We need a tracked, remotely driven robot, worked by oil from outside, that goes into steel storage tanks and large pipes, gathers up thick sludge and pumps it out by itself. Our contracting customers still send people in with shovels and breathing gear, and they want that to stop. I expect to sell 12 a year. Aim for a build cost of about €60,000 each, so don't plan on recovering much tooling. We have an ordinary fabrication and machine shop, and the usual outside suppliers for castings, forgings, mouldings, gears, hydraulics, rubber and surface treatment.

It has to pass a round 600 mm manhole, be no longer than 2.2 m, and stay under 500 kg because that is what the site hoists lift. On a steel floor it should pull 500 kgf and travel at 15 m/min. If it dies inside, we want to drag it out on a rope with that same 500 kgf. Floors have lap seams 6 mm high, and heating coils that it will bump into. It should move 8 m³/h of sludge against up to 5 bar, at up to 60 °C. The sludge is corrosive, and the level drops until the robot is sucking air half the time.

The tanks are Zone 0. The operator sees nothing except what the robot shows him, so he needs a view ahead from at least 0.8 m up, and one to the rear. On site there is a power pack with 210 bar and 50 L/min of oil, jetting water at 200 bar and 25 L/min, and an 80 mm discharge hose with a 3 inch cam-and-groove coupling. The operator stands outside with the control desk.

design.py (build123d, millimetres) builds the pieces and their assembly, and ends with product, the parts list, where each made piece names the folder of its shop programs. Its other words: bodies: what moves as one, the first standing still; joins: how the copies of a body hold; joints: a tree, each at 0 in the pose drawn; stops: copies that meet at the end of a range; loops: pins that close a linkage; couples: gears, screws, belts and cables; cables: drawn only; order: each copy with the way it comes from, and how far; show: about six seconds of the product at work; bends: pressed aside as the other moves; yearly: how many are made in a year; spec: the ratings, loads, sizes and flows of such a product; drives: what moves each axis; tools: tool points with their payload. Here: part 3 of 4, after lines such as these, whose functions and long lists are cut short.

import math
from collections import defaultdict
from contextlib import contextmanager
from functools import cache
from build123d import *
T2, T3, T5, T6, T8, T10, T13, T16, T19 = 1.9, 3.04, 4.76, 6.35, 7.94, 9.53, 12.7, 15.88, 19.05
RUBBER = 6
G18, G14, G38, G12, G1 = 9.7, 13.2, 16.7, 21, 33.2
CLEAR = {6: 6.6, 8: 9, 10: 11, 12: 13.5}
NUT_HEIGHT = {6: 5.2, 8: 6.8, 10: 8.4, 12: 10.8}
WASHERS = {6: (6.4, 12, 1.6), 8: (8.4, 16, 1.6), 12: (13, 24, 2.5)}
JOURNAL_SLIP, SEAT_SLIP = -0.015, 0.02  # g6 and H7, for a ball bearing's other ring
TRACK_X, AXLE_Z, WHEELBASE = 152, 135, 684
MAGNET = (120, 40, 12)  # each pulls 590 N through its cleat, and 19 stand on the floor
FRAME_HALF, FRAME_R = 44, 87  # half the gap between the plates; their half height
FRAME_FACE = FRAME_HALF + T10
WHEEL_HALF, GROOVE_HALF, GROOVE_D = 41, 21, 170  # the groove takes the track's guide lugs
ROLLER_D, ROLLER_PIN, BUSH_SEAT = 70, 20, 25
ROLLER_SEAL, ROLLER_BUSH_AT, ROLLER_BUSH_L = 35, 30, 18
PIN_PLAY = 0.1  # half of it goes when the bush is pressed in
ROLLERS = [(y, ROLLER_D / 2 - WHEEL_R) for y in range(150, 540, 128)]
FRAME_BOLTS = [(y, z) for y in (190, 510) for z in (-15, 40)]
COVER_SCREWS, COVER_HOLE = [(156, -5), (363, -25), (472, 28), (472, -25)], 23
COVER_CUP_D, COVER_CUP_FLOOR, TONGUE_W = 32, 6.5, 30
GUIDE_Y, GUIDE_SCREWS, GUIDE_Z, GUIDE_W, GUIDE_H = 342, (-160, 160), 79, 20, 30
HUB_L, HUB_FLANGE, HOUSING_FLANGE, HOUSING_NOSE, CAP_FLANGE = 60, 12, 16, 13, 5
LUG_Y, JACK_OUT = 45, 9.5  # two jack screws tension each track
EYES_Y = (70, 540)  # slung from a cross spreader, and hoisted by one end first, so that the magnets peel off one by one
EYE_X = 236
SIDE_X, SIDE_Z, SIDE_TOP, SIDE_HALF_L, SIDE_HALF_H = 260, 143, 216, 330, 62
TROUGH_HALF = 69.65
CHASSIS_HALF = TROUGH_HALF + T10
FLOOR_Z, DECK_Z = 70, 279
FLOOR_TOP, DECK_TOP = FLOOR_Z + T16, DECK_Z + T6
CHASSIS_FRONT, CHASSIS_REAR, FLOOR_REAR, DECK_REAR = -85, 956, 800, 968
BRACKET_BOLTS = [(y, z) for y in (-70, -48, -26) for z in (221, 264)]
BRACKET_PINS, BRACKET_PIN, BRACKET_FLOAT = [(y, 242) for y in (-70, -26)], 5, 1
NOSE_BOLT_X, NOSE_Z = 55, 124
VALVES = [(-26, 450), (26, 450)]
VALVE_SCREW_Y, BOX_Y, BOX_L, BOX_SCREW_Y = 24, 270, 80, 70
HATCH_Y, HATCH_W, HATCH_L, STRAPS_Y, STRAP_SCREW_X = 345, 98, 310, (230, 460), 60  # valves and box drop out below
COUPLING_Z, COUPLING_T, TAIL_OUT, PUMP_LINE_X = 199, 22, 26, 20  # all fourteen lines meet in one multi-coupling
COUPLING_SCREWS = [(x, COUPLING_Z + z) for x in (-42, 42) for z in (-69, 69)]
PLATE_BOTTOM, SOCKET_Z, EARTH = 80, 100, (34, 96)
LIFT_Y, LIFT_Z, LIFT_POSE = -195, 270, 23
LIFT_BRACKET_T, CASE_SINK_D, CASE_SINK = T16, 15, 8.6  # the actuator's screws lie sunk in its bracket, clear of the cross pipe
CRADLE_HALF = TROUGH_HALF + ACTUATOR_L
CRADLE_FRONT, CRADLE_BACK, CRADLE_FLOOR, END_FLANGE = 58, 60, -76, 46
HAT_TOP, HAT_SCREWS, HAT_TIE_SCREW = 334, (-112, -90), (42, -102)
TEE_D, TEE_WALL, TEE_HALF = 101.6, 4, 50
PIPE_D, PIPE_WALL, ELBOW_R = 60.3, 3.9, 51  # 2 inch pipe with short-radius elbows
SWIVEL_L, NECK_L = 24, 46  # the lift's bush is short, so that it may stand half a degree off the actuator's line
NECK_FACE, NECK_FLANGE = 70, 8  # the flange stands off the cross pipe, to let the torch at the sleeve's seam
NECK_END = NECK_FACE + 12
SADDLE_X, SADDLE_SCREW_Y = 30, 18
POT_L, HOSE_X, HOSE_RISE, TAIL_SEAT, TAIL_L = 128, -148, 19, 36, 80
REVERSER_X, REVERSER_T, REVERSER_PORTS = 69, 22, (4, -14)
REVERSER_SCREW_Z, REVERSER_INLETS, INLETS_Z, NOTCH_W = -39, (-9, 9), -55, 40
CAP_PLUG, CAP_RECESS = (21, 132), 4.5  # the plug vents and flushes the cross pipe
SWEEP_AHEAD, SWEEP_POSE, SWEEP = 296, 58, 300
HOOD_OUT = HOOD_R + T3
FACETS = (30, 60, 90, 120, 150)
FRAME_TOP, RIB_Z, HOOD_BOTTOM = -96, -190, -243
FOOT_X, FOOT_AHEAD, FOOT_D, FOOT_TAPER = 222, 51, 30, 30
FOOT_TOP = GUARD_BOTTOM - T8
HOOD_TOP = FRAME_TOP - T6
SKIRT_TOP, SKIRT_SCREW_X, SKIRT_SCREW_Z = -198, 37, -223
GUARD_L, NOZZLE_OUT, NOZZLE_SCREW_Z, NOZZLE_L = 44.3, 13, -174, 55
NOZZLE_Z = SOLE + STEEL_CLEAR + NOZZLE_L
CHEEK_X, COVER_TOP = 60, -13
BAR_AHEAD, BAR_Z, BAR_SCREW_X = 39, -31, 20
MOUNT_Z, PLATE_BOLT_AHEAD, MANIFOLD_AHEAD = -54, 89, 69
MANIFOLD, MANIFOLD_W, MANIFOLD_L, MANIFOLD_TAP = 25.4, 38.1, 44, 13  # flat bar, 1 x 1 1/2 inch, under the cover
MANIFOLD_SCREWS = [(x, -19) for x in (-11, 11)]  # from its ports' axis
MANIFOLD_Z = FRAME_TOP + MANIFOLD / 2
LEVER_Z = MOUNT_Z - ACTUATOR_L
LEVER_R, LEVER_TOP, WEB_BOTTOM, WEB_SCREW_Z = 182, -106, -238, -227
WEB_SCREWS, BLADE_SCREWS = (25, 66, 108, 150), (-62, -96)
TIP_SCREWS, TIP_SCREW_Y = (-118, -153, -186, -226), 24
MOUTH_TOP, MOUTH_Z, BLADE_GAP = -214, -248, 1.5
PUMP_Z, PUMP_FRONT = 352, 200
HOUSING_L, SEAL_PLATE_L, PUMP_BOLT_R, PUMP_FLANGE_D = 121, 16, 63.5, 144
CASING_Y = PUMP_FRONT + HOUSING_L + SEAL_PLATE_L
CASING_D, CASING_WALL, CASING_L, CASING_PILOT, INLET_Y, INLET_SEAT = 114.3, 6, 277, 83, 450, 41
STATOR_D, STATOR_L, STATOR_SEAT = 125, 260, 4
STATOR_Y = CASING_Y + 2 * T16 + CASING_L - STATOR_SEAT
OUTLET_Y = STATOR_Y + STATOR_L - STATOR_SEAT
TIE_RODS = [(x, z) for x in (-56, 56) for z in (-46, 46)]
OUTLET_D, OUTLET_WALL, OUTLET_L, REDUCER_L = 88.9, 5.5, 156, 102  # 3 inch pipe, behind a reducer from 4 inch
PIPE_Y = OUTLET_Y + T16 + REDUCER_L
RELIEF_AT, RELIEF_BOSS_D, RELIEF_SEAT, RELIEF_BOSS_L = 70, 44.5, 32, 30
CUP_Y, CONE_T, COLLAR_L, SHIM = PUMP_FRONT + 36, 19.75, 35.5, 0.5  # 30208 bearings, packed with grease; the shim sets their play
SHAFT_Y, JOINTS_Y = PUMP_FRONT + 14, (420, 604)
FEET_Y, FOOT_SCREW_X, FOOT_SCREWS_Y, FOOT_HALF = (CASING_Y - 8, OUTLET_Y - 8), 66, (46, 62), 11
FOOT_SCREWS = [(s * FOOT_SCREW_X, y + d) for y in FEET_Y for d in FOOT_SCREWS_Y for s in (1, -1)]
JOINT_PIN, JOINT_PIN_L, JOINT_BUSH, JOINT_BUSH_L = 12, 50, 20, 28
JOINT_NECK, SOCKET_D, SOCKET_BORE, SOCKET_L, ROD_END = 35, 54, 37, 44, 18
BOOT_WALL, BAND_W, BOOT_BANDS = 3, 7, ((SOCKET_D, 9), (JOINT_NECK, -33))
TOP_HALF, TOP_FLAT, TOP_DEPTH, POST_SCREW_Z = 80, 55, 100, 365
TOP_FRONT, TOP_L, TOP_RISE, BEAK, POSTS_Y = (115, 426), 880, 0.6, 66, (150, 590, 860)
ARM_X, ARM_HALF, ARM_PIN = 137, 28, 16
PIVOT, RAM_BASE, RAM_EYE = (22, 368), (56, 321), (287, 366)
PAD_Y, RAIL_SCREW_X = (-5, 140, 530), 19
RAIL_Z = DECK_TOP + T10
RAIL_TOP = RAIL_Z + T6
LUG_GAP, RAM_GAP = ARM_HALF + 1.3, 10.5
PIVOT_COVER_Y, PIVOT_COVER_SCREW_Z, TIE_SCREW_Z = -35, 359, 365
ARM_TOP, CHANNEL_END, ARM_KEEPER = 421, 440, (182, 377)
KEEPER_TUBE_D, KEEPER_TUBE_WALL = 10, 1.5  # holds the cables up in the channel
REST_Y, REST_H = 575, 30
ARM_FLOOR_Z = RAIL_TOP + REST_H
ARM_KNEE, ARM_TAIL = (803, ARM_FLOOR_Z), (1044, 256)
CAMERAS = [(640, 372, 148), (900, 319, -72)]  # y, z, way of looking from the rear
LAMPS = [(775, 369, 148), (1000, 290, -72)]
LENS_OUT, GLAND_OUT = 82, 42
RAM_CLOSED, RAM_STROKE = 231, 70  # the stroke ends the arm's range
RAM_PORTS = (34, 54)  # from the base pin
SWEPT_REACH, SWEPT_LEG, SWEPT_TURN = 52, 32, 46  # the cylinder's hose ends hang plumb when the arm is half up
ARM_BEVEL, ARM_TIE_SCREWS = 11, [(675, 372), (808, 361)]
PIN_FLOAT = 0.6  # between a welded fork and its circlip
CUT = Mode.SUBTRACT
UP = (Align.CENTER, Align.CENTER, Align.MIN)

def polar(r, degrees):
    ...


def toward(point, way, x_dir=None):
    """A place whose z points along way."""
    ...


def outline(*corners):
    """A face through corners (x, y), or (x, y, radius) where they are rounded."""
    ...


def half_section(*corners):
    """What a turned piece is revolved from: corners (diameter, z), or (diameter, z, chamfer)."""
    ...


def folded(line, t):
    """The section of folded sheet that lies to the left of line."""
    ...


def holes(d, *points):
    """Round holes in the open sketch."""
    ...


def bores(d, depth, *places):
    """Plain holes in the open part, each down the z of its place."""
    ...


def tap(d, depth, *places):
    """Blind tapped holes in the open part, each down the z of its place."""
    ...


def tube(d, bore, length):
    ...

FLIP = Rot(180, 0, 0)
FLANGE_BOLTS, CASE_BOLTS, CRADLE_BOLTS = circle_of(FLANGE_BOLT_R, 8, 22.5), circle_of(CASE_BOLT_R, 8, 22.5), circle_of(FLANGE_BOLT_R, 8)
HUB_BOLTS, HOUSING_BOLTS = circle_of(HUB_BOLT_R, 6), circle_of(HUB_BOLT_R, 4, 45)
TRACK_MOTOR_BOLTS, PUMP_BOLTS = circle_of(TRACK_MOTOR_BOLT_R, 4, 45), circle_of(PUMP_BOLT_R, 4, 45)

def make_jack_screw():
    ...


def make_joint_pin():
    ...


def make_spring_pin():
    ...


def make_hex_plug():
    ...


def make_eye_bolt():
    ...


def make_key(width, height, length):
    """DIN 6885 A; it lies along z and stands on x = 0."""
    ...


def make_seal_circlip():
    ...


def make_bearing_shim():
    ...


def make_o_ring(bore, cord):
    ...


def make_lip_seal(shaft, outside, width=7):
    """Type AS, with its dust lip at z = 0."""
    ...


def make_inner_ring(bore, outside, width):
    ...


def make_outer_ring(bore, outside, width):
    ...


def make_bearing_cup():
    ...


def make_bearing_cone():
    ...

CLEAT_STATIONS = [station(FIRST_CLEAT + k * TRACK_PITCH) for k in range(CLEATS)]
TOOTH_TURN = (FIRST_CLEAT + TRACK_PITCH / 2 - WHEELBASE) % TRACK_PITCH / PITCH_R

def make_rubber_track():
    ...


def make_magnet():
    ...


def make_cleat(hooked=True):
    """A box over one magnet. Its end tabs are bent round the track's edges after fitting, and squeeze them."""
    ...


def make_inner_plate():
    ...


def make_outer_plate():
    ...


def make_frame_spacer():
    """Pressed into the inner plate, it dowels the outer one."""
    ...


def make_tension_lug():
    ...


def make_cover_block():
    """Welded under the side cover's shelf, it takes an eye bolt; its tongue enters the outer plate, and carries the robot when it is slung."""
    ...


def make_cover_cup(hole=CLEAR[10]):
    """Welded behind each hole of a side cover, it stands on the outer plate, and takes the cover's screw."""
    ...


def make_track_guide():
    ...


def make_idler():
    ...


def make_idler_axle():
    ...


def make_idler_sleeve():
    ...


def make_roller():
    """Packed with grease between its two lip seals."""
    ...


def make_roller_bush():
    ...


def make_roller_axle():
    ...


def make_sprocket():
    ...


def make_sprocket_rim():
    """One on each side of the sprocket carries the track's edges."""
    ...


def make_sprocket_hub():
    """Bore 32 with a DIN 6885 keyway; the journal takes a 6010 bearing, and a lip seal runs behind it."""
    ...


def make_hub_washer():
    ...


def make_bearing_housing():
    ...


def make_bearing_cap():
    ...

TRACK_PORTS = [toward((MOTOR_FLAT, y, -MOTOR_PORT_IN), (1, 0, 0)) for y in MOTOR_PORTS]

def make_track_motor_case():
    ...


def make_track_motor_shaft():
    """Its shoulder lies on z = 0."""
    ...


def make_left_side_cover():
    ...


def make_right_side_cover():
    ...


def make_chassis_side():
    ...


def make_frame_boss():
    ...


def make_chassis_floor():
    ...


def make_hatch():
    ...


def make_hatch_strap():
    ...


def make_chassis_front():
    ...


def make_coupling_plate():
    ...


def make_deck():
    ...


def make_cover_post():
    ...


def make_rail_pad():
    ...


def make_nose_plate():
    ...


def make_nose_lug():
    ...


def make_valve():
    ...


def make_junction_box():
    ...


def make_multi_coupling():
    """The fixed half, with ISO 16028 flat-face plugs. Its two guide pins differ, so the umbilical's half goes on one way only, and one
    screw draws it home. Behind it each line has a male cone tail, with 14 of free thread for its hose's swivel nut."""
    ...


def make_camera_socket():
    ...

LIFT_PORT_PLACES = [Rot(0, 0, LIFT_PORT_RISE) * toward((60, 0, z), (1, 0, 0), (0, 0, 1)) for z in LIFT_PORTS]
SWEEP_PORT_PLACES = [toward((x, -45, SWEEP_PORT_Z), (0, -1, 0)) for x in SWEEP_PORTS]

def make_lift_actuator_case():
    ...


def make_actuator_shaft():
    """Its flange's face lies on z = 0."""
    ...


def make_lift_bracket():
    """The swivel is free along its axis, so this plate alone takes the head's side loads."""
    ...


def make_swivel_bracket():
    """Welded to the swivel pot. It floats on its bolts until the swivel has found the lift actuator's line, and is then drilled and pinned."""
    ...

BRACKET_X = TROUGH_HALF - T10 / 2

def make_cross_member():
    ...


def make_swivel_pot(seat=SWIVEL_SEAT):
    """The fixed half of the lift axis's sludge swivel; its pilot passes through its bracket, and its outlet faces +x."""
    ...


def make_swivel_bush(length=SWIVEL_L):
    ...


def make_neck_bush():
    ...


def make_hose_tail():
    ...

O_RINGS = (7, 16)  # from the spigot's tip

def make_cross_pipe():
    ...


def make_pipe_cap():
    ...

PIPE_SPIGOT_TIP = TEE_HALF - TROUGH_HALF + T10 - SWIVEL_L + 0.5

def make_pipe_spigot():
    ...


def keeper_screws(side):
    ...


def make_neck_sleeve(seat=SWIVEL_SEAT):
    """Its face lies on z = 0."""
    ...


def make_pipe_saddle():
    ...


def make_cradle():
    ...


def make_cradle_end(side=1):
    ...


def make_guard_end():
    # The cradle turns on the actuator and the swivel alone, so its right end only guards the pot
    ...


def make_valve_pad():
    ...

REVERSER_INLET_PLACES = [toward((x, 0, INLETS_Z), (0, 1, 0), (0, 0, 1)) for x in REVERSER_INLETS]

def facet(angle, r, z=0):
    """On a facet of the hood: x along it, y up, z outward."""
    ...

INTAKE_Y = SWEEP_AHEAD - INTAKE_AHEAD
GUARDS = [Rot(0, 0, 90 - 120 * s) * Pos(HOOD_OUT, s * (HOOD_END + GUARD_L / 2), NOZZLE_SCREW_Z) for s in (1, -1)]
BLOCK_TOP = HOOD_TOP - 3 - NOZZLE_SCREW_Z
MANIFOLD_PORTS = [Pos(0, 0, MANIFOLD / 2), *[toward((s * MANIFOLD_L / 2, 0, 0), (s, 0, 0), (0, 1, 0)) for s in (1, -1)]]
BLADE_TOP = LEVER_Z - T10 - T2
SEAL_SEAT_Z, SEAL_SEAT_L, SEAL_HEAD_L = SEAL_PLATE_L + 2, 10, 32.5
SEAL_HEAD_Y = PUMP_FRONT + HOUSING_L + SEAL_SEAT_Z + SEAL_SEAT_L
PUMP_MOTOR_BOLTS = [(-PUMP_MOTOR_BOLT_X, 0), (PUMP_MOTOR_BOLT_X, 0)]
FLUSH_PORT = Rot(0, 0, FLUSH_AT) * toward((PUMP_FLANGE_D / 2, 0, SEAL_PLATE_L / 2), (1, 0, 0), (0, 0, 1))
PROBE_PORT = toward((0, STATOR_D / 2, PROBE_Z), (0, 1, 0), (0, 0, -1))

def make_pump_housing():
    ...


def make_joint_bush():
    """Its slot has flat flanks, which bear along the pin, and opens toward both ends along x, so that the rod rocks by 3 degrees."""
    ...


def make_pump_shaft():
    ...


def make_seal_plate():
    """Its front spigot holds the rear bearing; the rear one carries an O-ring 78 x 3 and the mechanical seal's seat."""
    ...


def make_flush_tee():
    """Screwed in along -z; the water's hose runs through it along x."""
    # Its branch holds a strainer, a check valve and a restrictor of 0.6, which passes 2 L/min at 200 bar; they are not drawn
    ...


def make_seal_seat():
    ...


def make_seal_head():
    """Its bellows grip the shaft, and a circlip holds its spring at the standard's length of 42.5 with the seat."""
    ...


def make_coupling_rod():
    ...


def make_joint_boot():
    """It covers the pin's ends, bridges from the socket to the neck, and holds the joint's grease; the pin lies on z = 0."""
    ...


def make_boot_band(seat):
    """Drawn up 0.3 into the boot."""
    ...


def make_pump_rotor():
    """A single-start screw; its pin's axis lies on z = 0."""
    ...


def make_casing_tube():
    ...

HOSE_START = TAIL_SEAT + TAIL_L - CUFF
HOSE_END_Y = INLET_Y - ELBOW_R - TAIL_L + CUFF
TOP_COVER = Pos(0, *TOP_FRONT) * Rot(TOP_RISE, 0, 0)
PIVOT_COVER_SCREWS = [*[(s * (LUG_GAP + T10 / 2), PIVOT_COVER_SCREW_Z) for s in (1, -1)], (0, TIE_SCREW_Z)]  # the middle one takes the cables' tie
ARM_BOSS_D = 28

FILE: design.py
def make_arm_boss():
    with BuildPart() as part:
        revolve(half_section((18, -ARM_HALF, 0.5), (ARM_BOSS_D, -ARM_HALF), (ARM_BOSS_D, ARM_HALF), (18, ARM_HALF, 0.5)), Axis.Z)
    return part.part


def make_keeper_tube():
    return tube(KEEPER_TUBE_D, KEEPER_TUBE_D - 2 * KEEPER_TUBE_WALL, 2 * (ARM_HALF - T3))


def make_pin(grip):
    """With a head above z = 0, and the groove of a DIN 471 circlip."""
    d, groove = ARM_PIN - 0.05, grip + PIN_FLOAT
    with BuildPart() as part:
        revolve(half_section((0, 4), (24, 4, 1), (24, 0), (d, 0), (d, -groove), (15.2, -groove), (15.2, -groove - 1.1), (d, -groove - 1.1), (d, -groove - 4, 1), (0, -groove - 4)), Axis.Z)
    return part.part


def make_pivot_pin():
    return make_pin(2 * (LUG_GAP + T10))


def make_base_pin():
    return make_pin(2 * (RAM_GAP + T10))


def make_rod_pin():
    return make_pin(2 * ARM_HALF)


def make_rod_spacer():
    length = ARM_HALF - T3 - RAM_GAP
    with BuildPart() as part:
        revolve(half_section((ARM_PIN + 0.5, 0), (24, 0, 0.5), (24, length, 0.5), (ARM_PIN + 0.5, length, 0.5)), Axis.Z)
    return part.part


def make_arm_side():
    ears = [c for y, z, _ in (LAMPS[0], CAMERAS[0]) for c in ((y + 22, z + 9), (y + 6, z + 38, 5), (y - 18, z + 9))]
    with BuildPart() as part:
        with BuildSketch(Plane.YZ):
            add(outline((333, 357, 3), (398, 357), (412, ARM_FLOOR_Z, 4), ARM_KNEE, (*ARM_TAIL, 5), (1064, 288, 5), (815, 366), *ears, (430, 381), (422, 390, 3), (333, 390, 3)))
            holes(CLEAR[8], *[(y, z) for y, z, _ in CAMERAS + LAMPS])
            holes(CLEAR[6], *ARM_TIE_SCREWS)
            holes(4, *[(y + 4, z + 26) for y, z, _ in (LAMPS[0], CAMERAS[0])])
            with Locations(*[(y, 355) for y in (580, 595, 610, 707, 722, 737)], *[(y, 345) for y in (635, 688, 768)], (826, 350), (845, 327), (872, 338), (917, 323), (955, 310)):
                SlotOverall(11, 4, rotation=90, mode=CUT)  # for cable ties
        extrude(amount=T3 / 2, both=True)
    return part.part


def make_arm_floor():
    knee, tail = Vector(ARM_KNEE), Vector(ARM_TAIL)
    end = knee + (tail - knee).normalized() * 55
    with BuildPart() as part:
        extrude(Plane.YZ * folded([(430, ARM_FLOOR_Z), ARM_KNEE, (end.X, end.Y)], T3), ARM_HALF, both=True)
    return part.part


def make_arm_rest():
    with BuildPart() as part:
        revolve(half_section((0, -18), (6, -18, 0.6), (6, 0), (25, 0), (25, REST_H, 2), (0, REST_H)), Axis.Z)
    return part.part


def ram_eye(x, way):
    with BuildPart() as part:
        with BuildSketch(Plane.XZ):
            with Locations((x, 0)):
                Circle(16)
            with Locations((x + way * 10, 0)):
                Rectangle(20, 25.6)
            holes(ARM_PIN + 0.2, (x, 0))
        extrude(amount=10, both=True)
    return part.part


RAM_PORT_PLACES = [toward((x, -24, 0), (0, -1, 0), (-1, 0, 0)) for x in RAM_PORTS]


def make_cylinder_barrel():
    """From its rear pin along +x; both oil ports are at the rear and face -y."""
    with BuildPart() as part:
        add(ram_eye(0, 1))
        with Locations(toward((20, 0, 0), (1, 0, 0))):
            Cylinder(17.5, 178, align=UP)
        with Locations((44, -17, 0)):
            Box(42, 14, 20)
        with Locations(toward((60, -19, 0), (1, 0, 0))):
            Cylinder(3.5, 100, align=UP)  # the pipe to the rod's side
        bores(G18, 9, *RAM_PORT_PLACES)
        bores(25, RAM_STROKE + 20.2, toward((RAM_STROKE + 51.2, 0, 0), (1, 0, 0)))
        bores(16.1, 80, toward((198, 0, 0), (1, 0, 0)))
    return part.part


def make_cylinder_rod():
    with BuildPart() as part:
        add(ram_eye(RAM_CLOSED, -1))
        with Locations(toward((31, 0, 0), (1, 0, 0))):
            Cylinder(12.45, 20, align=UP)
            Cylinder(8, RAM_CLOSED - 50, align=UP)
    return part.part


def make_eye_unit(bezel):
    """A camera or lamp that looks along +z and swings on two tapped trunnions; its angled gland is on -x."""
    with BuildPart() as part:
        revolve(half_section((0, -34), (44, -34, 5), (44, -18), (54, -18, 3), (54, LENS_OUT - 18), (bezel, LENS_OUT - 16), (bezel, LENS_OUT, 2), (bezel - 16, LENS_OUT), (bezel - 18, LENS_OUT - 5), (0, LENS_OUT - 5)), Axis.Z)
        with Locations(Rot(0, 90, 0)):
            Cylinder(11, 2 * ARM_HALF)
        with Locations(toward((-20, 0, GLAND_OUT), (-1, 0, 0))):
            Cylinder(7.5, 29, align=UP)
        tap(8, 14, *[toward((s * ARM_HALF, 0, 0), (s, 0, 0)) for s in (1, -1)])
    return part.part


def make_window(bezel):
    with BuildPart() as part:
        revolve(half_section((0, 0), (bezel - 18, 0), (bezel - 18, 2), (30, 2), (28, 4), (20, 4), (18, 2), (0, 2.5)), Axis.Z)
    return part.part


# ---------------------------------------------------------------- where each copy stands, and the order of assembly

# Every screw without a lock nut goes in with medium threadlocker; every pipe thread, and the faces of pump housing, hub housings and caps, with sealant.
# The swivel bracket's six bolts stay slack until the cradle is screwed to the actuator and the saddles, and has been swung through its range.
# They are then tightened from above, and the bracket is drilled through the chassis side's two holes and pinned.

SPOTS, BODIES, JOINS, STEPS = defaultdict(list), defaultdict(list, frame=[]), [], [[]]
X, Y, Z = Vector(1, 0, 0), Vector(0, 1, 0), Vector(0, 0, 1)


def xyz(v):
    return [round(c, 5) for c in v]


def z_of(place):
    return Plane(place).z_dir


def place(piece, body, *spots):
    """Lists copies of a piece on a body, and gives their names."""
    names = [f"{piece}-{len(SPOTS[piece]) + k + 1}" for k in range(len(spots))]
    SPOTS[piece] += spots
    BODIES[body] += names
    return names


def step(names, way, travel=300, then=None, **words):
    """Copies come in from way; with then, they come from there first and go the last travel along way."""
    if any("put" in done for done in STEPS[-1]) and not words:
        words = {"from": xyz(way), "travel": travel} if then is None else {"path": [xyz(Vector(way) * travel), xyz(then * 300)]}
    STEPS[-1].append({"put": names, **words})


def fit(piece, body, *spots, way=None, join=None, **words):
    """Puts copies in from way, or each along its own z. join: how, and to which copies."""
    names = place(piece, body, *spots)
    ways = defaultdict(list)
    for name, spot in zip(names, spots):
        ways[tuple(xyz(z_of(spot) if way is None else way))].append(name)
    for direction, together in ways.items():
        step(together, direction, **words)
    if join:
        JOINS.extend([name, other, join[0]] for name in names for other in join[1])
    return names


def with_washers(screw, body, *spots, d=8, **words):
    fit(f"Washer M{d}", body, *spots, **words)
    fit(screw, body, *[spot * Pos(0, 0, WASHERS[d][2]) for spot in spots], **words)


def tie_screws(body, sheet, *spots, **words):
    """Screws through a sheet, with their nuts, that take the ties of hoses and cables."""
    fit("Button screw M6x12", body, *spots)
    fit("Lock nut M6", body, *[spot * Pos(0, 0, -sheet) * FLIP for spot in spots], **words)


def unit(way, *parts, **words):
    """The parts (piece, body, spot) of a bought unit, which go in together."""
    names = [place(*part)[0] for part in parts]
    step(names, way, **words)
    return names


@contextmanager
def group(name, way, **words):
    """What is put in here is built aside, then comes from way."""
    STEPS.append([])
    yield
    steps = STEPS.pop()
    STEPS[-1].append({"group": name, "steps": steps})
    step(["@" + name], way, **words)


def weld(*pieces):
    return "weld", [name for names in pieces for name in names]


def press(*pieces):
    return "press", [name for names in pieces for name in names]


def slab(side, x, t, y=0, z=0):
    """A plate of thickness t whose inner face lies x from the middle."""
    return Pos(x if side > 0 else -x - t, y, z)


def across(side, x, y, z, x_dir=(0, 1, 0)):
    return toward((side * x, y, z), (side, 0, 0), x_dir)


SIDES = {"left": 1, "right": -1}
LIFT = Pos(0, LIFT_Y, LIFT_Z)
CRADLE = LIFT * Rot(-LIFT_POSE, 0, 0)
HEAD = CRADLE * Pos(0, -SWEEP_AHEAD, 0)
LEVER = HEAD * Rot(0, 0, -90 - SWEEP_POSE)
AHEAD, HEAD_UP = -Plane(CRADLE).y_dir, z_of(CRADLE)
NECK = CRADLE * toward((0, -NECK_FACE, 0), -Y, -X)
POT = across(-1, TROUGH_HALF, LIFT_Y, LIFT_Z, (0, *polar(1, HOSE_RISE)))
POT_OUTLET = toward((HOSE_X, LIFT_Y, LIFT_Z), (0, *polar(1, HOSE_RISE)), X)
LIFT_CASE = across(1, TROUGH_HALF, LIFT_Y, LIFT_Z)
SWEEP_CASE = HEAD * toward((0, 0, MOUNT_Z), -Z, Y)
REVERSER = CRADLE * Pos(REVERSER_X, -CRADLE_FRONT, 0)
MANIFOLD_PLACE = HEAD * Pos(0, -MANIFOLD_AHEAD, MANIFOLD_Z)
WATER_INLET = MANIFOLD_PLACE * MANIFOLD_PORTS[0] * Rot(0, 0, 180)
WATER_OUTLETS = [MANIFOLD_PLACE * port for port in MANIFOLD_PORTS[1:]]
TRACK_MOTORS = {s: across(s, TRACK_X - FRAME_HALF, WHEELBASE, AXLE_Z, -Y) for s in (1, -1)}  # their ports face forward
ELBOWS = [HEAD * guard * Pos(NOZZLE_OUT, 0, BLOCK_TOP) * Rot(0, 0, 180 + 25 * s) for guard, s in zip(GUARDS, (1, -1))]
RAM_ANGLE = math.degrees(math.atan2(RAM_EYE[1] - RAM_BASE[1], RAM_EYE[0] - RAM_BASE[0]))
RAM_OUT = math.dist(RAM_BASE, RAM_EYE) - RAM_CLOSED
RAM = toward((ARM_X, *RAM_BASE), (0, *polar(1, RAM_ANGLE + 90)), (0, *polar(1, RAM_ANGLE))) * Rot(180, 0, 0)
RAM_ENDS = [RAM * port * Rot(0, 0, -SWEPT_TURN) for port in RAM_PORT_PLACES]


def on_pump(y):
    return toward((0, y, PUMP_Z), Y, X)


FLUSH_TEE, PROBE = on_pump(PUMP_FRONT + HOUSING_L) * FLUSH_PORT, on_pump(STATOR_Y) * PROBE_PORT


def across_pump(y):
    return toward((0, y, PUMP_Z), Z, Y)


def on_arm(y, z, look):
    return toward((ARM_X, y, z), (0, *polar(1, look)), X)

def build_chassis():
    floor = fit("Chassis floor", "frame", Pos(0, 0, FLOOR_Z))
    sides = []
    for name, s in SIDES.items():
        with group(f"{name} chassis side", s * X):
            side = fit("Chassis side", "frame", slab(s, TROUGH_HALF, T10), join=weld(floor))
            fit("Frame boss", "frame", *[across(s, CHASSIS_HALF, y, AXLE_Z + z) for y, z in FRAME_BOLTS], join=weld(side))
        sides += side
    fit("Chassis front", "frame", Pos(0, CHASSIS_FRONT, 0), way=-Y, join=weld(sides, floor))
    fit("Coupling plate", "frame", Pos(0, CHASSIS_REAR, 0), way=Y, join=weld(sides))
    deck = fit("Deck", "frame", Pos(0, 0, DECK_Z), join=weld(sides))
    fit("Cover post", "frame", *[slab(s, TOP_HALF - T3 - T6, T6, y) for s in (1, -1) for y in POSTS_Y], join=weld(deck))
    fit("Rail pad", "frame", *[Pos(ARM_X, y, DECK_TOP) for y in PAD_Y], join=weld(deck))
    with group("nose", -Y):
        plate = fit("Nose plate", "frame", Pos(0, CHASSIS_FRONT, NOSE_Z))
        fit("Nose lug", "frame", *[Pos(x, CHASSIS_FRONT - T6, NOSE_Z) for x in (-31, 31)], way=-Y, join=weld(plate))
    fit("Hex bolt M10x20", "frame", *[toward((x, CHASSIS_FRONT - T6, NOSE_Z), -Y) for x in (-NOSE_BOLT_X, NOSE_BOLT_X)])
    with group("hatch", -Z):
        hatch = fit("Hatch", "frame", Pos(0, 0, FLOOR_Z))
        fit("Hatch strap", "frame", *[Pos(0, y, FLOOR_Z) for y in STRAPS_Y], way=-Z, join=weld(hatch))
        for piece, (x, y) in zip(("Lift holding valve", "Arm holding valve"), VALVES):
            fit(piece, "frame", Pos(x, y, FLOOR_TOP))
            fit("Cap screw M6x45", "frame", *[Pos(x, y + d, FLOOR_TOP + 34) for d in (-VALVE_SCREW_Y, VALVE_SCREW_Y)])
        fit("Junction box", "frame", Pos(0, BOX_Y, FLOOR_TOP))
        fit("Button screw M6x12", "frame", *[Pos(0, BOX_Y + d, FLOOR_TOP + 4) for d in (-BOX_SCREW_Y, BOX_SCREW_Y)])
    fit("Hex bolt M8x20", "frame", *[Pos(s * STRAP_SCREW_X, y, FLOOR_Z - T6) * FLIP for y in STRAPS_Y for s in (1, -1)])
    fit("Multi-coupling", "frame", Pos(0, CHASSIS_REAR + T10, 0), way=Y)
    fit("Cap screw M8x25", "frame", *[toward((x, CHASSIS_REAR + T10 + COUPLING_T - 8, z), Y) for x, z in COUPLING_SCREWS])
    fit("Camera socket", "frame", toward((0, CHASSIS_REAR + T10, SOCKET_Z), Y, X))
    fit("Hex bolt M8x12", "frame", toward((EARTH[0], CHASSIS_REAR + T10, EARTH[1]), Y))  # earth lead


def o_rings(body, tip):
    fit("Swivel O-ring", body, *[tip * Pos(0, 0, z) for z in O_RINGS], in_place="opened")


def build_lift():
    def bracket_bolts(s, bolt, t):
        with_washers(bolt, "frame", *[across(-s, t - TROUGH_HALF, y, z) for y, z in BRACKET_BOLTS], travel=60)

    def bracket_pins(s, bracket):
        fit("Spring pin", "frame", *[across(s, CHASSIS_HALF + 0.5, y, z) for y, z in BRACKET_PINS], join=press(bracket, [f"Chassis side-{1 if s > 0 else 2}"]))

    with group("lift drive", -Y):
        lift_bracket = fit("Lift bracket", "frame", LIFT * Pos(BRACKET_X, 0, 0))
        unit(X, ("Lift actuator case", "frame", LIFT_CASE), ("Lift actuator shaft", "cradle", CRADLE * across(1, CRADLE_HALF, 0, 0, (0, *FLANGE_BOLTS[0]))))
        fit("Cap screw M8x20", "frame", *[across(-1, LIFT_BRACKET_T - CASE_SINK - TROUGH_HALF, LIFT_Y + y, LIFT_Z + z) for y, z in CASE_BOLTS])
        fit("Hose end", "frame", *[LIFT_CASE * port for port in LIFT_PORT_PLACES])
    bracket_pins(1, lift_bracket)
    bracket_bolts(1, "Hex bolt M8x30", LIFT_BRACKET_T)
    with group("sludge swivel", -Y):
        pot = fit("Swivel pot", "frame", POT)
        fit("Hose tail", "frame", POT_OUTLET * Pos(0, 0, TAIL_SEAT), join=weld(pot))
        swivel_bracket = fit("Swivel bracket", "frame", LIFT * Pos(-BRACKET_X, 0, 0), way=X, join=weld(pot))
        fit("Swivel bush", "frame", POT * Pos(0, 0, -T10), way=X, join=press(pot))
        with group("cross pipe", X):
            pipe = fit("Cross pipe", "cradle", CRADLE * toward((0, 0, 0), X, -Y))
            spigot, cap = CRADLE * toward((-TEE_HALF, 0, 0), X), CRADLE * across(1, TEE_HALF - CAP_RECESS, 0, 0)
            sleeve = fit("Neck sleeve", "cradle", NECK, join=weld(pipe))
            fit("Roll lug", "cradle", CRADLE * Pos(0, NECK_FLANGE - NECK_FACE, 0), way=-HEAD_UP, join=weld(sleeve))
            fit("Pipe cap", "cradle", cap, join=weld(pipe))
            fit("Pipe spigot", "cradle", spigot, way=-X, join=weld(pipe))
            fit("Pipe saddle", "cradle", *[CRADLE * Pos(x, 0, 0) for x in (-SADDLE_X, SADDLE_X)], way=-HEAD_UP, join=weld(pipe))
            fit("Neck bush", "cradle", NECK * FLIP, way=AHEAD, join=press(sleeve))
            fit("Hex plug", "cradle", cap * Pos(*polar(*CAP_PLUG)))
            o_rings("cradle", spigot * Pos(0, 0, PIPE_SPIGOT_TIP))
    bracket_bolts(-1, "Hex bolt M8x20", T10)
    with group("cradle", -HEAD_UP):
        cradle = fit("Cradle", "cradle", CRADLE)
        fit("Valve pad", "cradle", REVERSER * Pos(0, 0, REVERSER_SCREW_Z), way=AHEAD, join=weld(cradle))
        for s, piece in ((1, "Cradle end"), (-1, "Guard end")):
            fit(piece, "cradle", CRADLE * Pos(s * (CRADLE_HALF + T6 / 2), 0, 0), way=s * X, join=weld(cradle))
    with_washers("Hex bolt M8x20", "cradle", *[CRADLE * across(1, CRADLE_HALF + T6, y, z) for y, z in CRADLE_BOLTS])
    fit("Cap screw M8x16", "cradle", *[CRADLE * Pos(x, y, CRADLE_FLOOR) * FLIP for x in (-SADDLE_X, SADDLE_X) for y in (-SADDLE_SCREW_Y, SADDLE_SCREW_Y)])
    bracket_pins(-1, swivel_bracket)
    with group("cross member", Z):
        fit("Cross member", "frame", Pos())
        tie_screws("frame", T3, Pos(*HAT_TIE_SCREW, HAT_TOP))
    fit("Button screw M6x12", "frame", *[Pos(s * BRACKET_X, y, HAT_TOP) for s in (1, -1) for y in HAT_SCREWS])


def build_track(name, s):
    def at(out, y, z=0, way=1, x_dir=(0, 1, 0)):
        return toward((s * (TRACK_X + out), y, AXLE_Z + z), (s * way, 0, 0), x_dir)

    def lug(plate, way):
        x = s * (TRACK_X + way * (face + JACK_OUT))
        fit("Tension lug", "frame", toward((x, LUG_Y, AXLE_Z), Y, X), way=s * way * X, join=weld(plate))
        return x

    drive, idler, face = f"{name} sprocket", f"{name} idler", FRAME_FACE
    hub = at(T13 / 2, WHEELBASE, x_dir=(0, math.sin(TOOTH_TURN), -math.cos(TOOTH_TURN)))
    middle = Pos(s * TRACK_X, 0, AXLE_Z)

    def guide(way):
        fit("Track guide", "frame", toward((s * (TRACK_X + way * (FRAME_HALF - GUIDE_W / 2)), GUIDE_Y, AXLE_Z + GUIDE_Z), -Y, X), way=Z)
        fit("Button screw M6x25", "frame", *[at(way * face, GUIDE_Y + y, GUIDE_Z, way) for y in GUIDE_SCREWS])

    with group(f"{name} track", s * X):
        inner = fit("Inner plate", "frame", slab(s, TRACK_X - face, T10, 0, AXLE_Z))
        fit("Frame spacer", "frame", *[at(-FRAME_HALF, y, z) for y, z in FRAME_BOLTS], join=press(inner))
        jacks = [lug(inner, -1)]
        _, shaft = unit(s * X, ("Track motor case", "frame", TRACK_MOTORS[s]), ("Track motor shaft", drive, hub))
        fit("Hex bolt M10x20", "frame", *[at(-face, WHEELBASE + y, z, -1) for y, z in TRACK_MOTOR_BOLTS])
        fit("Track key", drive, hub * Pos(11, 0, 29), way=Plane(hub).x_dir)
        with group(f"{name} sprocket", s * X):
            sprocket = fit("Sprocket", drive, hub)
            fit("Sprocket rim", drive, hub, hub * Pos(0, 0, -T13) * FLIP, join=weld(sprocket))
            journal = fit("Sprocket hub", drive, hub)
            fit("Hex bolt M8x25", drive, *[hub * Pos(x, y, HUB_FLANGE) for x, y in HUB_BOLTS])
        with group(f"{name} idler", s * X):
            wheel = fit("Idler", idler, at(0, 0))
            axle = fit("Idler axle", "frame", at(0, 0))
            for way in (1, -1):
                rings = unit(s * way * X, *[(f"Idler bearing {part} ring", body, at(way * 14, 0, 0, way)) for part, body in (("inner", "frame"), ("outer", idler))])
                JOINS.append([rings[1], *wheel, "press"])
                fit("Idler sleeve", "frame", at(way * 30, 0, 0, way), join=press(axle))
                fit("Idler seal", idler, at(way * (WHEEL_HALF - 2), 0, 0, -way), way=s * way * X, join=press(wheel))
        for k, (y, z) in enumerate(ROLLERS, 1):
            body = f"{name} roller {k}"
            with group(body, s * X):
                roller = fit("Roller", body, at(0, y, z))
                fit("Roller axle", "frame", at(0, y, z))
                for way in (1, -1):
                    fit("Roller bush", body, at(way * ROLLER_BUSH_AT, y, z, way), join=press(roller))
                    fit("Roller seal", body, at(way * (WHEEL_HALF - 0.5), y, z, -way), way=s * way * X, join=press(roller))
            fit("Hex bolt M10x25", "frame", at(-face, y, z, -1))
        guide(-1)
        with group(f"{name} outer plate", s * X):
            outer = fit("Outer plate", "frame", slab(s, TRACK_X + FRAME_HALF, T10, 0, AXLE_Z))
            jacks.append(lug(outer, 1))
            guide(1)
        fit("Hex bolt M10x25", "frame", *[at(face, y, z) for y, z in ROLLERS])
        with group(f"{name} hub housing", s * X):
            housing = fit("Bearing housing", "frame", at(face, WHEELBASE))
            fit("Hub seal", "frame", at(face - HOUSING_NOSE + 1, WHEELBASE), way=-s * X, join=press(housing))
        # The hub's bolt and washer draw the bearing on by its inner ring
        ring, _ = unit(s * X, *[(f"Hub bearing {part} ring", body, hub * Pos(0, 0, HUB_L - 16)) for part, body in (("inner", drive), ("outer", "frame"))])
        JOINS.append([ring, *journal, "press"])
        fit("Hub washer", drive, hub * Pos(0, 0, HUB_L))
        fit("Hex bolt M8x25", drive, hub * Pos(0, 0, HUB_L + T10))
        fit("Bearing cap", "frame", at(face + HOUSING_FLANGE, WHEELBASE))
        fit("Hex bolt M8x30", "frame", *[at(face + HOUSING_FLANGE + CAP_FLANGE, WHEELBASE + y, z) for y, z in HOUSING_BOLTS])
        # The endless track is levered over the wheels with the idler run back; it and its cleats travel in use, and stand with the frame here
        belt = fit("Rubber track", "frame", middle, in_place="wound")
        for spot in CLEAT_STATIONS:
            magnet = fit("Magnet", "frame", middle * spot * Pos(0, 0, AXLE_Z - T2 - MAGNET[2]))
            cleat = fit("Cleat", "frame", middle * spot * Pos(0, 0, AXLE_Z), join=("stake", belt))
            JOINS.append([*magnet, *cleat, "glue"])  # potted against the wet
        for x, way in zip(jacks, (-1, 1)):
            fit("Jack screw", "frame", toward((x, 15 + 60, AXLE_Z), Y), travel=50, then=s * way * X)
            fit("Nut M10", "frame", toward((x, LUG_Y + T16, AXLE_Z), Y, Z), travel=20, then=s * way * X)
    with_washers("Cap screw M12x130", "frame", *[at(face, y, z) for y, z in FRAME_BOLTS], d=12)
    fit("Motor hose end", "frame", *[TRACK_MOTORS[s] * port for port in TRACK_PORTS], travel=30, then=(4 * Z - s * X).normalized())
    # The eye bolts go in on the bench, shimmed to stand along the track, and stay in the cover when it is taken off
    with group(f"{name} side cover", s * X):
        cover = fit(f"{name.title()} side cover", "frame", Pos(s * (SIDE_X - T5), WHEELBASE / 2, SIDE_Z))
        fit("Cover cup", "frame", *[at(face, y, z) for y, z in COVER_SCREWS], way=-s * X, join=weld(cover))
        fit("Cover block", "frame", *[Pos(s * EYE_X, y, SIDE_TOP - T5) * Rot(0, 0, 90 - 90 * s) for y in EYES_Y], way=-s * X, join=weld(cover))
        fit("Eye bolt", "frame", *[Pos(s * EYE_X, y, SIDE_TOP) for y in EYES_Y])
    fit("Cap screw M10x16", "frame", *[at(face + COVER_CUP_FLOOR, y, z) for y, z in COVER_SCREWS])


def build_pump():
    def feet(y, flange):
        fit("Pump foot", "frame", Pos(FOOT_SCREW_X, y, DECK_TOP), Pos(-FOOT_SCREW_X, y, DECK_TOP), way=-Z, join=weld(flange))

    rear_cup = CUP_Y + 2 * CONE_T + COLLAR_L
    plate_y = PUMP_FRONT + HOUSING_L
    with group("pump", Z):
        housing = fit("Pump housing", "frame", on_pump(PUMP_FRONT))
        fit("Bearing cup", "frame", on_pump(CUP_Y), join=press(housing))
        with group("pump shaft", Y):
            shaft = fit("Pump shaft", "pump rotor", on_pump(SHAFT_Y))
            fit("Bearing cone", "pump rotor", on_pump(CUP_Y), way=-Y, join=press(shaft))
            fit("Bearing cone", "pump rotor", on_pump(rear_cup) * FLIP, way=Y, join=press(shaft))
        fit("Bearing cup", "frame", on_pump(rear_cup) * FLIP, way=Y, join=press(housing))
        fit("Bearing shim", "frame", on_pump(rear_cup))
        with group("seal plate", Y):
            plate = fit("Seal plate", "frame", on_pump(plate_y))
            fit("Pump lip seal", "frame", on_pump(plate_y) * FLIP, join=press(plate))
            fit("Seal seat", "frame", on_pump(plate_y + SEAL_SEAT_Z), join=press(plate))
            fit("Flush tee", "frame", FLUSH_TEE)
            fit("Casing O-ring", "frame", on_pump(CASING_Y + 6), in_place="opened")
        fit("Seal head", "pump rotor", on_pump(SEAL_HEAD_Y), join=press(shaft))  # seat and head grip by their rubber
        fit("Seal circlip", "pump rotor", on_pump(SEAL_HEAD_Y + SEAL_HEAD_L), travel=45)
        fit("Joint bush", "pump rotor", across_pump(JOINTS_Y[0]), join=press(shaft))
        rod = fit("Coupling rod", "pump rotor", on_pump(JOINTS_Y[0]))
        with group("rotor", Y):
            rotor = fit("Pump rotor", "pump rotor", on_pump(JOINTS_Y[1]))
            fit("Joint bush", "pump rotor", across_pump(JOINTS_Y[1]), join=press(rotor))
        for y, joint in zip(JOINTS_Y, (Rot(), FLIP)):
            fit("Joint pin", "pump rotor", across_pump(y) * Pos(0, 0, -JOINT_PIN_L / 2), join=press(rod))
            boot = fit("Joint boot", "pump rotor", on_pump(y) * joint, in_place="opened", join=press(rod))  # it grips by its stretch
            for piece, (_, z) in zip(("Socket band", "Neck band"), BOOT_BANDS):
                fit(piece, "pump rotor", on_pump(y) * joint * Pos(0, 0, z), in_place="opened", join=("clamp", boot))
        with group("suction casing", Y):
            casing = fit("Casing tube", "frame", on_pump(CASING_Y + T16))
            feet(FEET_Y[0], fit("Drive flange", "frame", on_pump(CASING_Y), way=-Y, join=weld(casing)))
            fit("Stator flange", "frame", on_pump(CASING_Y + T16 + CASING_L), join=weld(casing))
            inlet = fit("Inlet pipe", "frame", across(-1, INLET_SEAT, INLET_Y, PUMP_Z), join=weld(casing))
            elbow = fit("Weld elbow", "frame", toward((HOSE_X + ELBOW_R, INLET_Y, PUMP_Z), -X, -Y), join=weld(inlet))
            fit("Hose tail", "frame", toward((HOSE_X, INLET_Y - ELBOW_R, PUMP_Z), -Y), join=weld(elbow))
        for x, y in PUMP_BOLTS:
            fit("Hex bolt M8x45", "frame", on_pump(plate_y - 14) * Pos(x, y) * FLIP, travel=60, then=Vector(x, 0, 0).normalized())
        fit("Pump stator", "frame", on_pump(STATOR_Y))
        fit("Stator probe", "frame", PROBE)
        fit("Tie rod", "frame", *[on_pump(STATOR_Y + STATOR_SEAT - T16 + 300) * Pos(x, y) for x, y in TIE_RODS])
        with group("outlet", Y):
            flange = fit("Outlet flange", "frame", on_pump(OUTLET_Y))
            feet(FEET_Y[1], flange)
            reducer = fit("Weld reducer", "frame", on_pump(OUTLET_Y + T16), join=weld(flange))
            pipe = fit("Outlet pipe", "frame", on_pump(PIPE_Y), join=weld(reducer))
            fit("Relief boss", "frame", across(-1, RELIEF_SEAT, PIPE_Y + RELIEF_AT, PUMP_Z), join=weld(pipe))
            fit("Cam coupling", "frame", on_pump(PIPE_Y + OUTLET_L), join=weld(pipe))
        fit("Lock nut M12", "frame", *[on_pump(OUTLET_Y + T16) * Pos(x, y) for x, y in TIE_RODS])
        fit("Relief valve", "frame", across(-1, RELIEF_SEAT + RELIEF_BOSS_L, PIPE_Y + RELIEF_AT, PUMP_Z, -Z))
        with group("pump motor", -Y):
            unit(Y, ("Pump motor case", "frame", on_pump(PUMP_FRONT)), ("Pump motor shaft", "pump rotor", on_pump(PUMP_FRONT)))
            fit("Pump key", "pump rotor", on_pump(PUMP_FRONT) * Pos(8.5, 0, 34), way=X)
        fit("Cap screw M12x30", "frame", *[on_pump(PUMP_FRONT - 14) * Pos(x, y) * FLIP for x, y in PUMP_MOTOR_BOLTS])
    with_washers("Cap screw M6x14", "frame", *[Pos(x, y, DECK_TOP + T6) for x, y in FOOT_SCREWS], d=6)
    clamps = fit("Hose clamp", "frame", POT_OUTLET * Pos(0, 0, HOSE_START + 14), toward((HOSE_X, HOSE_END_Y - 14, PUMP_Z), -Y, X))
    fit("Suction hose", "frame", Pos(HOSE_X, LIFT_Y, LIFT_Z), in_place="threaded", join=("clamp", clamps))  # it is bowed and pushed onto both tails


def build_lever():
    along = Plane(LEVER).x_dir

    def on_web(y, screws, way=1):
        return [LEVER * toward((x, y, WEB_SCREW_Z), way * Y) for x in screws]

    with group("lever", -HEAD_UP):
        paddle = fit("Lever paddle", "lever", LEVER)
        fit("Lever hub", "lever", LEVER * Pos(0, 0, LEVER_Z), way=-along, join=weld(paddle))
        fit("Blade shim", "lever", LEVER * Pos(0, 0, BLADE_TOP), way=-HEAD_UP)
        fit("Clearing blade", "lever", LEVER, way=-HEAD_UP)
        fit("Hex bolt M8x25", "lever", *[LEVER * Pos(x, 0, LEVER_Z) for x in BLADE_SCREWS])
        for k, piece in enumerate(("Inner tip flap", "Outer tip flap", "Tip strip")):
            fit(piece, "lever", LEVER * Pos(LEVER_R + k * RUBBER, 0, 0), way=along)
        fit("Button screw M6x30", "lever", *[LEVER * toward((LEVER_R + 2 * RUBBER + T3, TIP_SCREW_Y, z), X) for z in TIP_SCREWS])
        fit("Lock nut M6", "lever", *[LEVER * toward((LEVER_R - T5, TIP_SCREW_Y, z), -X) for z in TIP_SCREWS])
    fit("Cap screw M8x20", "lever", *[LEVER * Pos(x, y, LEVER_Z - T10) * FLIP for x, y in FLANGE_BOLTS])
    fit("Floor flap", "lever", LEVER * Pos(0, T5 / 2, 0), way=-HEAD_UP)
    for piece, thick, screws in (("Floor strip", T3, WEB_SCREWS[:2]), ("Floor lip", T2, WEB_SCREWS[2:])):
        fit(piece, "lever", LEVER * Pos(0, T5 / 2 + RUBBER, 0), way=-HEAD_UP)
        fit("Button screw M6x25", "lever", *on_web(T5 / 2 + RUBBER + thick, screws), travel=60)
    fit("Lock nut M6", "lever", *on_web(-T5 / 2, WEB_SCREWS, -1), travel=40)


def build_head():
    with group("head", AHEAD):
        frame = fit("Head frame", "head", HEAD * Pos(0, 0, HOOD_TOP))
        wall = fit("Hood wall", "head", HEAD, way=-HEAD_UP, join=weld(frame))
        fit("Hood rib", "head", HEAD * Pos(0, 0, RIB_Z), way=-HEAD_UP, join=weld(wall))
        for (name, s), guard in zip(SIDES.items(), GUARDS):
            gusset = fit("Nozzle guard", "head", HEAD * guard, way=-HEAD_UP, join=weld(wall, frame))
            with group(f"{name} foot", -HEAD_UP):
                plate = fit("Foot plate", "head", HEAD * Pos(0, 0, FOOT_TOP + T8 / 2) * Rot(0, 90 - 90 * s, 0), join=weld(wall, gusset))
                fit("Head foot", "head", HEAD * Pos(s * FOOT_X, -FOOT_AHEAD, FOOT_TOP), way=-HEAD_UP, join=weld(plate))
        cheeks = [fit(piece, "head", HEAD * Pos(s * (CHEEK_X - T5 / 2), 0, 0), join=weld(frame)) for s, piece in ((1, "Head cheek"), (-1, "Right cheek"))]
        fit("Sweep mount", "head", HEAD * Pos(0, 0, MOUNT_Z), join=weld(*cheeks))
        collar = fit("Pipe collar", "head", HEAD * Pos(0, INTAKE_Y, FRAME_TOP), join=weld(frame))
        with group("intake", HEAD_UP):
            elbow = fit("Weld elbow", "head", CRADLE * toward((0, -NECK_END, 0), -Y, -Z))
            fit("Neck spigot", "head", NECK, way=-AHEAD, join=weld(elbow))
            pipe = fit("Down pipe", "head", HEAD * Pos(0, INTAKE_Y, MOUTH_TOP), way=-HEAD_UP, join=weld(elbow, frame, collar))
            fit("Intake mouth", "head", HEAD * Pos(0, INTAKE_Y, MOUTH_TOP), way=-HEAD_UP, join=weld(pipe))
        o_rings("head", NECK * Pos(0, 0, 0.5 - NECK_L))
        unit(-HEAD_UP, ("Sweep actuator case", "head", SWEEP_CASE), ("Sweep actuator shaft", "lever", LEVER * Pos(0, 0, LEVER_Z) * FLIP))
        fit("Cap screw M8x25", "head", *[HEAD * Pos(x, y, MOUNT_Z + T13) for x, y in CASE_BOLTS])
        fit("Small hose end", "head", *[SWEEP_CASE * port for port in SWEEP_PORT_PLACES])
        with group("manifold", HEAD_UP):
            fit("Water manifold", "head", MANIFOLD_PLACE)
            fit("Hose elbow", "head", WATER_INLET)
        with_washers("Cap screw M6x35", "head", *[MANIFOLD_PLACE * Pos(x, y, MANIFOLD / 2) for x, y in MANIFOLD_SCREWS], d=6)
        fit("Hose end", "head", *WATER_OUTLETS, travel=70, then=HEAD_UP)
        for s in (1, -1):
            fit("Hose plate", "head", HEAD * Pos(s * (CHEEK_X + T2 / 2), 0, 0), way=s * X, travel=20, then=HEAD_UP)
            with_washers("Hex bolt M8x12", "head", HEAD * across(s, CHEEK_X + T2, -PLATE_BOLT_AHEAD, MANIFOLD_Z), travel=60)
        fit("Cover bar", "head", HEAD * Pos(0, -BAR_AHEAD, 0))
        with_washers("Hex bolt M6x16", "head", *[HEAD * across(s, CHEEK_X, -BAR_AHEAD, z) for s in (1, -1) for z in (BAR_Z, MOUNT_Z + T13 / 2)], d=6)
        fit("Head cover", "head", HEAD)
        with_washers("Hex bolt M8x16", "head", *[HEAD * Pos(x, -BAR_AHEAD, COVER_TOP) for x in (-BAR_SCREW_X, BAR_SCREW_X)])
        for rear, guard, elbow in zip((1, -1), GUARDS, ELBOWS):
            block = HEAD * guard * Pos(NOZZLE_OUT, 0, 0)
            fit("Nozzle block", "head", block, way=-HEAD_UP)
            for s, length in ((rear, 30), (-rear, 16)):
                for piece, out in (("Nut M6", GUARD_L / 2), (f"Hex bolt M6x{length}", GUARD_L / 2 + NUT_HEIGHT[6] + length - 16)):
                    fit(piece, "head", block * toward((0, s * out, 0), s * Y), travel=40)
            fit("Nozzle", "head", block * Pos(0, 0, NOZZLE_Z - NOZZLE_SCREW_Z) * FLIP)
            fit("Hose elbow", "head", elbow)
        for a in FACETS:
            line = HEAD * facet(a, HOOD_OUT, SKIRT_SCREW_Z)
            fit("Skirt", "head", line)
            fit("Skirt clamp", "head", line * Pos(0, 0, RUBBER))
            fit("Button screw M6x20", "head", *[line * Pos(x, 0, -T3) * FLIP for x in (-SKIRT_SCREW_X, SKIRT_SCREW_X)], travel=40)
            fit("Lock nut M6", "head", *[line * Pos(x, 0, RUBBER + T2) for x in (-SKIRT_SCREW_X, SKIRT_SCREW_X)])
        build_lever()
    for s in (1, -1):
        fit("Keeper", "cradle", NECK * Pos(0, 0, T5 / 2) * Rot(0, 90 - 90 * s, 0), way=Plane(NECK).x_dir * s)
        fit("Cap screw M6x12", "cradle", *[NECK * Pos(x, y, T5) for x, y in keeper_screws(s)], travel=60)
    with group("reversing valve", AHEAD, travel=40, then=HEAD_UP):
        fit("Reversing valve", "cradle", REVERSER)
        fit("Small hose end", "cradle", *[REVERSER * port for port in REVERSER_INLET_PLACES])
    fit("Cap screw M6x30", "cradle", *[REVERSER * toward((x, -REVERSER_T, REVERSER_SCREW_Z), -Y) for x in (-8, 8)], travel=60)


def build_arm():
    def pin(piece, body, half, at):
        fit(piece, body, across(1, ARM_X + half, *at))
        fit("Circlip", body, across(-1, half + PIN_FLOAT + 0.05 - ARM_X, *at), way=-X, travel=12)

    middle = Pos(ARM_X, 0, 0)
    with group("arm rail", Z):
        rail = fit("Arm rail", "frame", Pos(ARM_X, 0, RAIL_Z))
        bridge = fit("Lug bridge", "frame", Pos(ARM_X, 0, RAIL_TOP), join=weld(rail))
        for piece, gap in (("Ram lug", RAM_GAP), ("Arm lug", LUG_GAP)):
            fit(piece, "frame", *[middle * Pos(s * (gap + T10 / 2), 0, 0) for s in (1, -1)], join=weld(rail, bridge))
        fit("Arm rest", "frame", Pos(ARM_X, REST_Y, RAIL_TOP))
    fit("Hex bolt M8x30", "frame", *[Pos(ARM_X + x, PAD_Y[0], RAIL_TOP + T13) for x in (-RAIL_SCREW_X, RAIL_SCREW_X)])
    fit("Hex bolt M8x16", "frame", *[Pos(ARM_X + x, y, RAIL_TOP) for x in (-RAIL_SCREW_X, RAIL_SCREW_X) for y in PAD_Y[1:]])
    with group("cylinder", Z):
        unit(Z, ("Cylinder barrel", "barrel", RAM), ("Cylinder rod", "rod", RAM * Pos(RAM_OUT, 0, 0)))
        fit("Swept hose end", "barrel", *RAM_ENDS)
    pin("Base pin", "frame", RAM_GAP + T10, RAM_BASE)
    fit("Top cover", "frame", TOP_COVER, way=Z)
    fit("Button screw M6x10", "frame", *[across(s, TOP_HALF, y, POST_SCREW_Z) for s in (1, -1) for y in POSTS_Y], travel=60)
    with group("arm", Z):
        channel = fit("Arm channel", "arm", middle)
        web = fit("Arm web", "arm", middle * Pos(T3 / 2 - ARM_HALF, 0, 0), way=-X, join=weld(channel))
        boss = fit("Arm boss", "arm", across(1, ARM_X, *PIVOT), join=weld(channel, web))
        sides = []
        for s, flank in ((1, channel), (-1, web)):
            fit("Rod spacer", "arm", across(s, s * ARM_X + RAM_GAP, *RAM_EYE), way=-Z, join=weld(flank))
            sides += fit("Arm side", "arm", middle * Pos(s * (ARM_HALF + T3 / 2), 0, 0), way=s * X, join=weld(flank))
        fit("Arm floor", "arm", middle, way=-Z, join=weld(sides))
        fit("Pivot bush", "arm", *[across(s, s * ARM_X + ARM_HALF, *PIVOT) for s in (1, -1)], join=press(boss))
        fit("Keeper tube", "arm", across(1, ARM_X - ARM_HALF + T3, *ARM_KEEPER), way=-Z)
        fit("Button screw M6x65", "arm", across(1, ARM_X + ARM_HALF, *ARM_KEEPER))
        fit("Lock nut M6", "arm", across(-1, ARM_HALF - ARM_X, *ARM_KEEPER))
        for s in (1, -1):
            tie_screws("arm", T3, *[across(s, s * ARM_X + ARM_HALF + T3, y, z) for y, z in ARM_TIE_SCREWS], travel=20)
        for piece, spots in (("Camera", CAMERAS), ("Lamp", LAMPS)):
            for y, z, look in spots:
                spot = on_arm(y, z, look)
                unit(z_of(spot), (piece, "arm", spot), (f"{piece} window", "arm", spot * Pos(0, 0, LENS_OUT - 5)))
                with_washers("Hex bolt M8x16", "arm", *[across(s, s * ARM_X + ARM_HALF + T3, y, z) for s in (1, -1)])
    pin("Pivot pin", "frame", LUG_GAP + T10, PIVOT)
    pin("Rod pin", "arm", ARM_HALF, RAM_EYE)
    screws = [toward((ARM_X + x, PIVOT_COVER_Y, z), -Y) for x, z in PIVOT_COVER_SCREWS]
    with group("pivot cover", Z):
        fit("Pivot cover", "frame", middle)
        tie_screws("frame", T2, screws[2])
    fit("Button screw M6x12", "frame", *screws[:2])


def copies(piece, shape):
    return [spot * shape for spot in SPOTS[piece]]


build_chassis()
build_lift()
for side_name, side_sign in SIDES.items():
    build_track(side_name, side_sign)
build_pump()
build_head()
build_arm()

if __name__ == "__main__":
    assembly = Compound(children=[
        *copies("Chassis floor", make_chassis_floor()),  # Chassis floor
        *copies("Chassis side", make_chassis_side()),  # Chassis side
        *copies("Frame boss", make_frame_boss()),  # Frame boss
        *copies("Chassis front", make_chassis_front()),  # Chassis front
        *copies("Coupling plate", make_coupling_plate()),  # Coupling plate
        *copies("Deck", make_deck()),  # Deck
        *copies("Cover post", make_cover_post()),  # Cover post
        *copies("Rail pad", make_rail_pad()),  # Rail pad
        *copies("Nose plate", make_nose_plate()),  # Nose plate
        *copies("Nose lug", make_nose_lug()),  # Nose lug
        *copies("Hatch", make_hatch()),  # Hatch
        *copies("Hatch strap", make_hatch_strap()),  # Hatch strap
        *copies("Lift holding valve", make_valve()),  # Lift holding valve
        *copies("Arm holding valve", make_valve()),  # Arm holding valve
        *copies("Junction box", make_junction_box()),  # Junction box
        *copies("Multi-coupling", make_multi_coupling()),  # Multi-coupling
        *copies("Camera socket", make_camera_socket()),  # Camera socket
        *copies("Lift bracket", make_lift_bracket()),  # Lift bracket
        *copies("Swivel bracket", make_swivel_bracket()),  # Swivel bracket
        *copies("Spring pin", make_spring_pin()),  # Spring pin
        *copies("Lift actuator case", make_lift_actuator_case()),  # Lift actuator case
        *copies("Lift actuator shaft", make_actuator_shaft()),  # Lift actuator shaft
        *copies("Swivel pot", make_swivel_pot()),  # Swivel pot
        *copies("Hose tail", make_hose_tail()),  # Hose tail
        *copies("Swivel bush", make_swivel_bush()),  # Swivel bush
        *copies("Cross pipe", make_cross_pipe()),  # Cross pipe
        *copies("Pipe cap", make_pipe_cap()),  # Pipe cap
        *copies("Pipe spigot", make_pipe_spigot()),  # Pipe spigot
        *copies("Neck sleeve", make_neck_sleeve()),  # Neck sleeve
        *copies("Neck bush", make_neck_bush()),  # Neck bush
        *copies("Hex plug", make_hex_plug()),  # Hex plug
        *copies("Pipe saddle", make_pipe_saddle()),  # Pipe saddle
        *copies("Swivel O-ring", make_o_ring(57, 3)),  # Swivel O-ring
        *copies("Cradle", make_cradle()),  # Cradle
        *copies("Valve pad", make_valve_pad()),  # Valve pad
        *copies("Cradle end", make_cradle_end()),  # Cradle end
        *copies("Guard end", make_guard_end()),  # Guard end
        *copies("Cross member", make_cross_member()),  # Cross member

        *copies("Inner plate", make_inner_plate()),  # Inner plate
        *copies("Frame spacer", make_frame_spacer()),  # Frame spacer
        *copies("Tension lug", make_tension_lug()),  # Tension lug
        *copies("Track motor case", make_track_motor_case()),  # Track motor case
        *copies("Track motor shaft", make_track_motor_shaft()),  # Track motor shaft
        *copies("Track key", make_key(10, 8, 50)),  # Track key
        *copies("Sprocket", make_sprocket()),  # Sprocket
        *copies("Sprocket rim", make_sprocket_rim()),  # Sprocket rim
        *copies("Sprocket hub", make_sprocket_hub()),  # Sprocket hub
        *copies("Hub bearing inner ring", make_inner_ring(50, 80, 16)),  # Hub bearing inner ring
        *copies("Hub bearing outer ring", make_outer_ring(50, 80, 16)),  # Hub bearing outer ring
        *copies("Hub washer", make_hub_washer()),  # Hub washer
        *copies("Idler", make_idler()),  # Idler
        *copies("Idler axle", make_idler_axle()),  # Idler axle
        *copies("Idler bearing inner ring", make_inner_ring(30, 62, 16)),  # Idler bearing inner ring
        *copies("Idler bearing outer ring", make_outer_ring(30, 62, 16)),  # Idler bearing outer ring
        *copies("Idler sleeve", make_idler_sleeve()),  # Idler sleeve
        *copies("Idler seal", make_lip_seal(40, 62)),  # Idler seal
        *copies("Roller", make_roller()),  # Roller
        *copies("Roller axle", make_roller_axle()),  # Roller axle
        *copies("Roller bush", make_roller_bush()),  # Roller bush
        *copies("Roller seal", make_lip_seal(ROLLER_PIN - PIN_PLAY, ROLLER_SEAL)),  # Roller seal
        *copies("Track guide", make_track_guide()),  # Track guide
        *copies("Outer plate", make_outer_plate()),  # Outer plate
        *copies("Cover block", make_cover_block()),  # Cover block
        *copies("Cover cup", make_cover_cup()),  # Cover cup
        *copies("Bearing housing", make_bearing_housing()),  # Bearing housing
        *copies("Hub seal", make_lip_seal(60, 80 + 2 * SEAT_SLIP, 8)),  # Hub seal
        *copies("Bearing cap", make_bearing_cap()),  # Bearing cap
        *copies("Rubber track", make_rubber_track()),  # Rubber track
        *copies("Magnet", make_magnet()),  # Magnet
        *copies("Cleat", make_cleat()),  # Cleat
        *copies("Jack screw", make_jack_screw()),  # Jack screw
        *copies("Left side cover", make_left_side_cover()),  # Left side cover
        *copies("Eye bolt", make_eye_bolt()),  # Eye bolt
        *copies("Right side cover", make_right_side_cover()),  # Right side cover
        *copies("Pump housing", make_pump_housing()),  # Pump housing
        *copies("Bearing cup", make_bearing_cup()),  # Bearing cup
        *copies("Pump shaft", make_pump_shaft()),  # Pump shaft
        *copies("Bearing cone", make_bearing_cone()),  # Bearing cone
        *copies("Bearing shim", make_bearing_shim()),  # Bearing shim
        *copies("Seal plate", make_seal_plate()),  # Seal plate
        *copies("Flush tee", make_flush_tee()),  # Flush tee
        *copies("Pump lip seal", make_lip_seal(35, 52)),  # Pump lip seal
        *copies("Seal seat", make_seal_seat()),  # Seal seat
        *copies("Casing O-ring", make_o_ring(78, 3)),  # Casing O-ring
        *copies("Seal head", make_seal_head()),  # Seal head
        *copies("Seal circlip", make_seal_circlip()),  # Seal circlip
        *copies("Coupling rod", make_coupling_rod()),  # Coupling rod
        *copies("Joint pin", make_joint_pin()),  # Joint pin
        *copies("Joint bush", make_joint_bush()),  # Joint bush
        *copies("Joint boot", make_joint_boot()),  # Joint boot
        *copies("Socket band", make_boot_band(SOCKET_D)),  # Socket band
        *copies("Neck band", make_boot_band(JOINT_NECK)),  # Neck band
        *copies("Pump rotor", make_pump_rotor()),  # Pump rotor
        *copies("Casing tube", make_casing_tube()),  # Casing tube
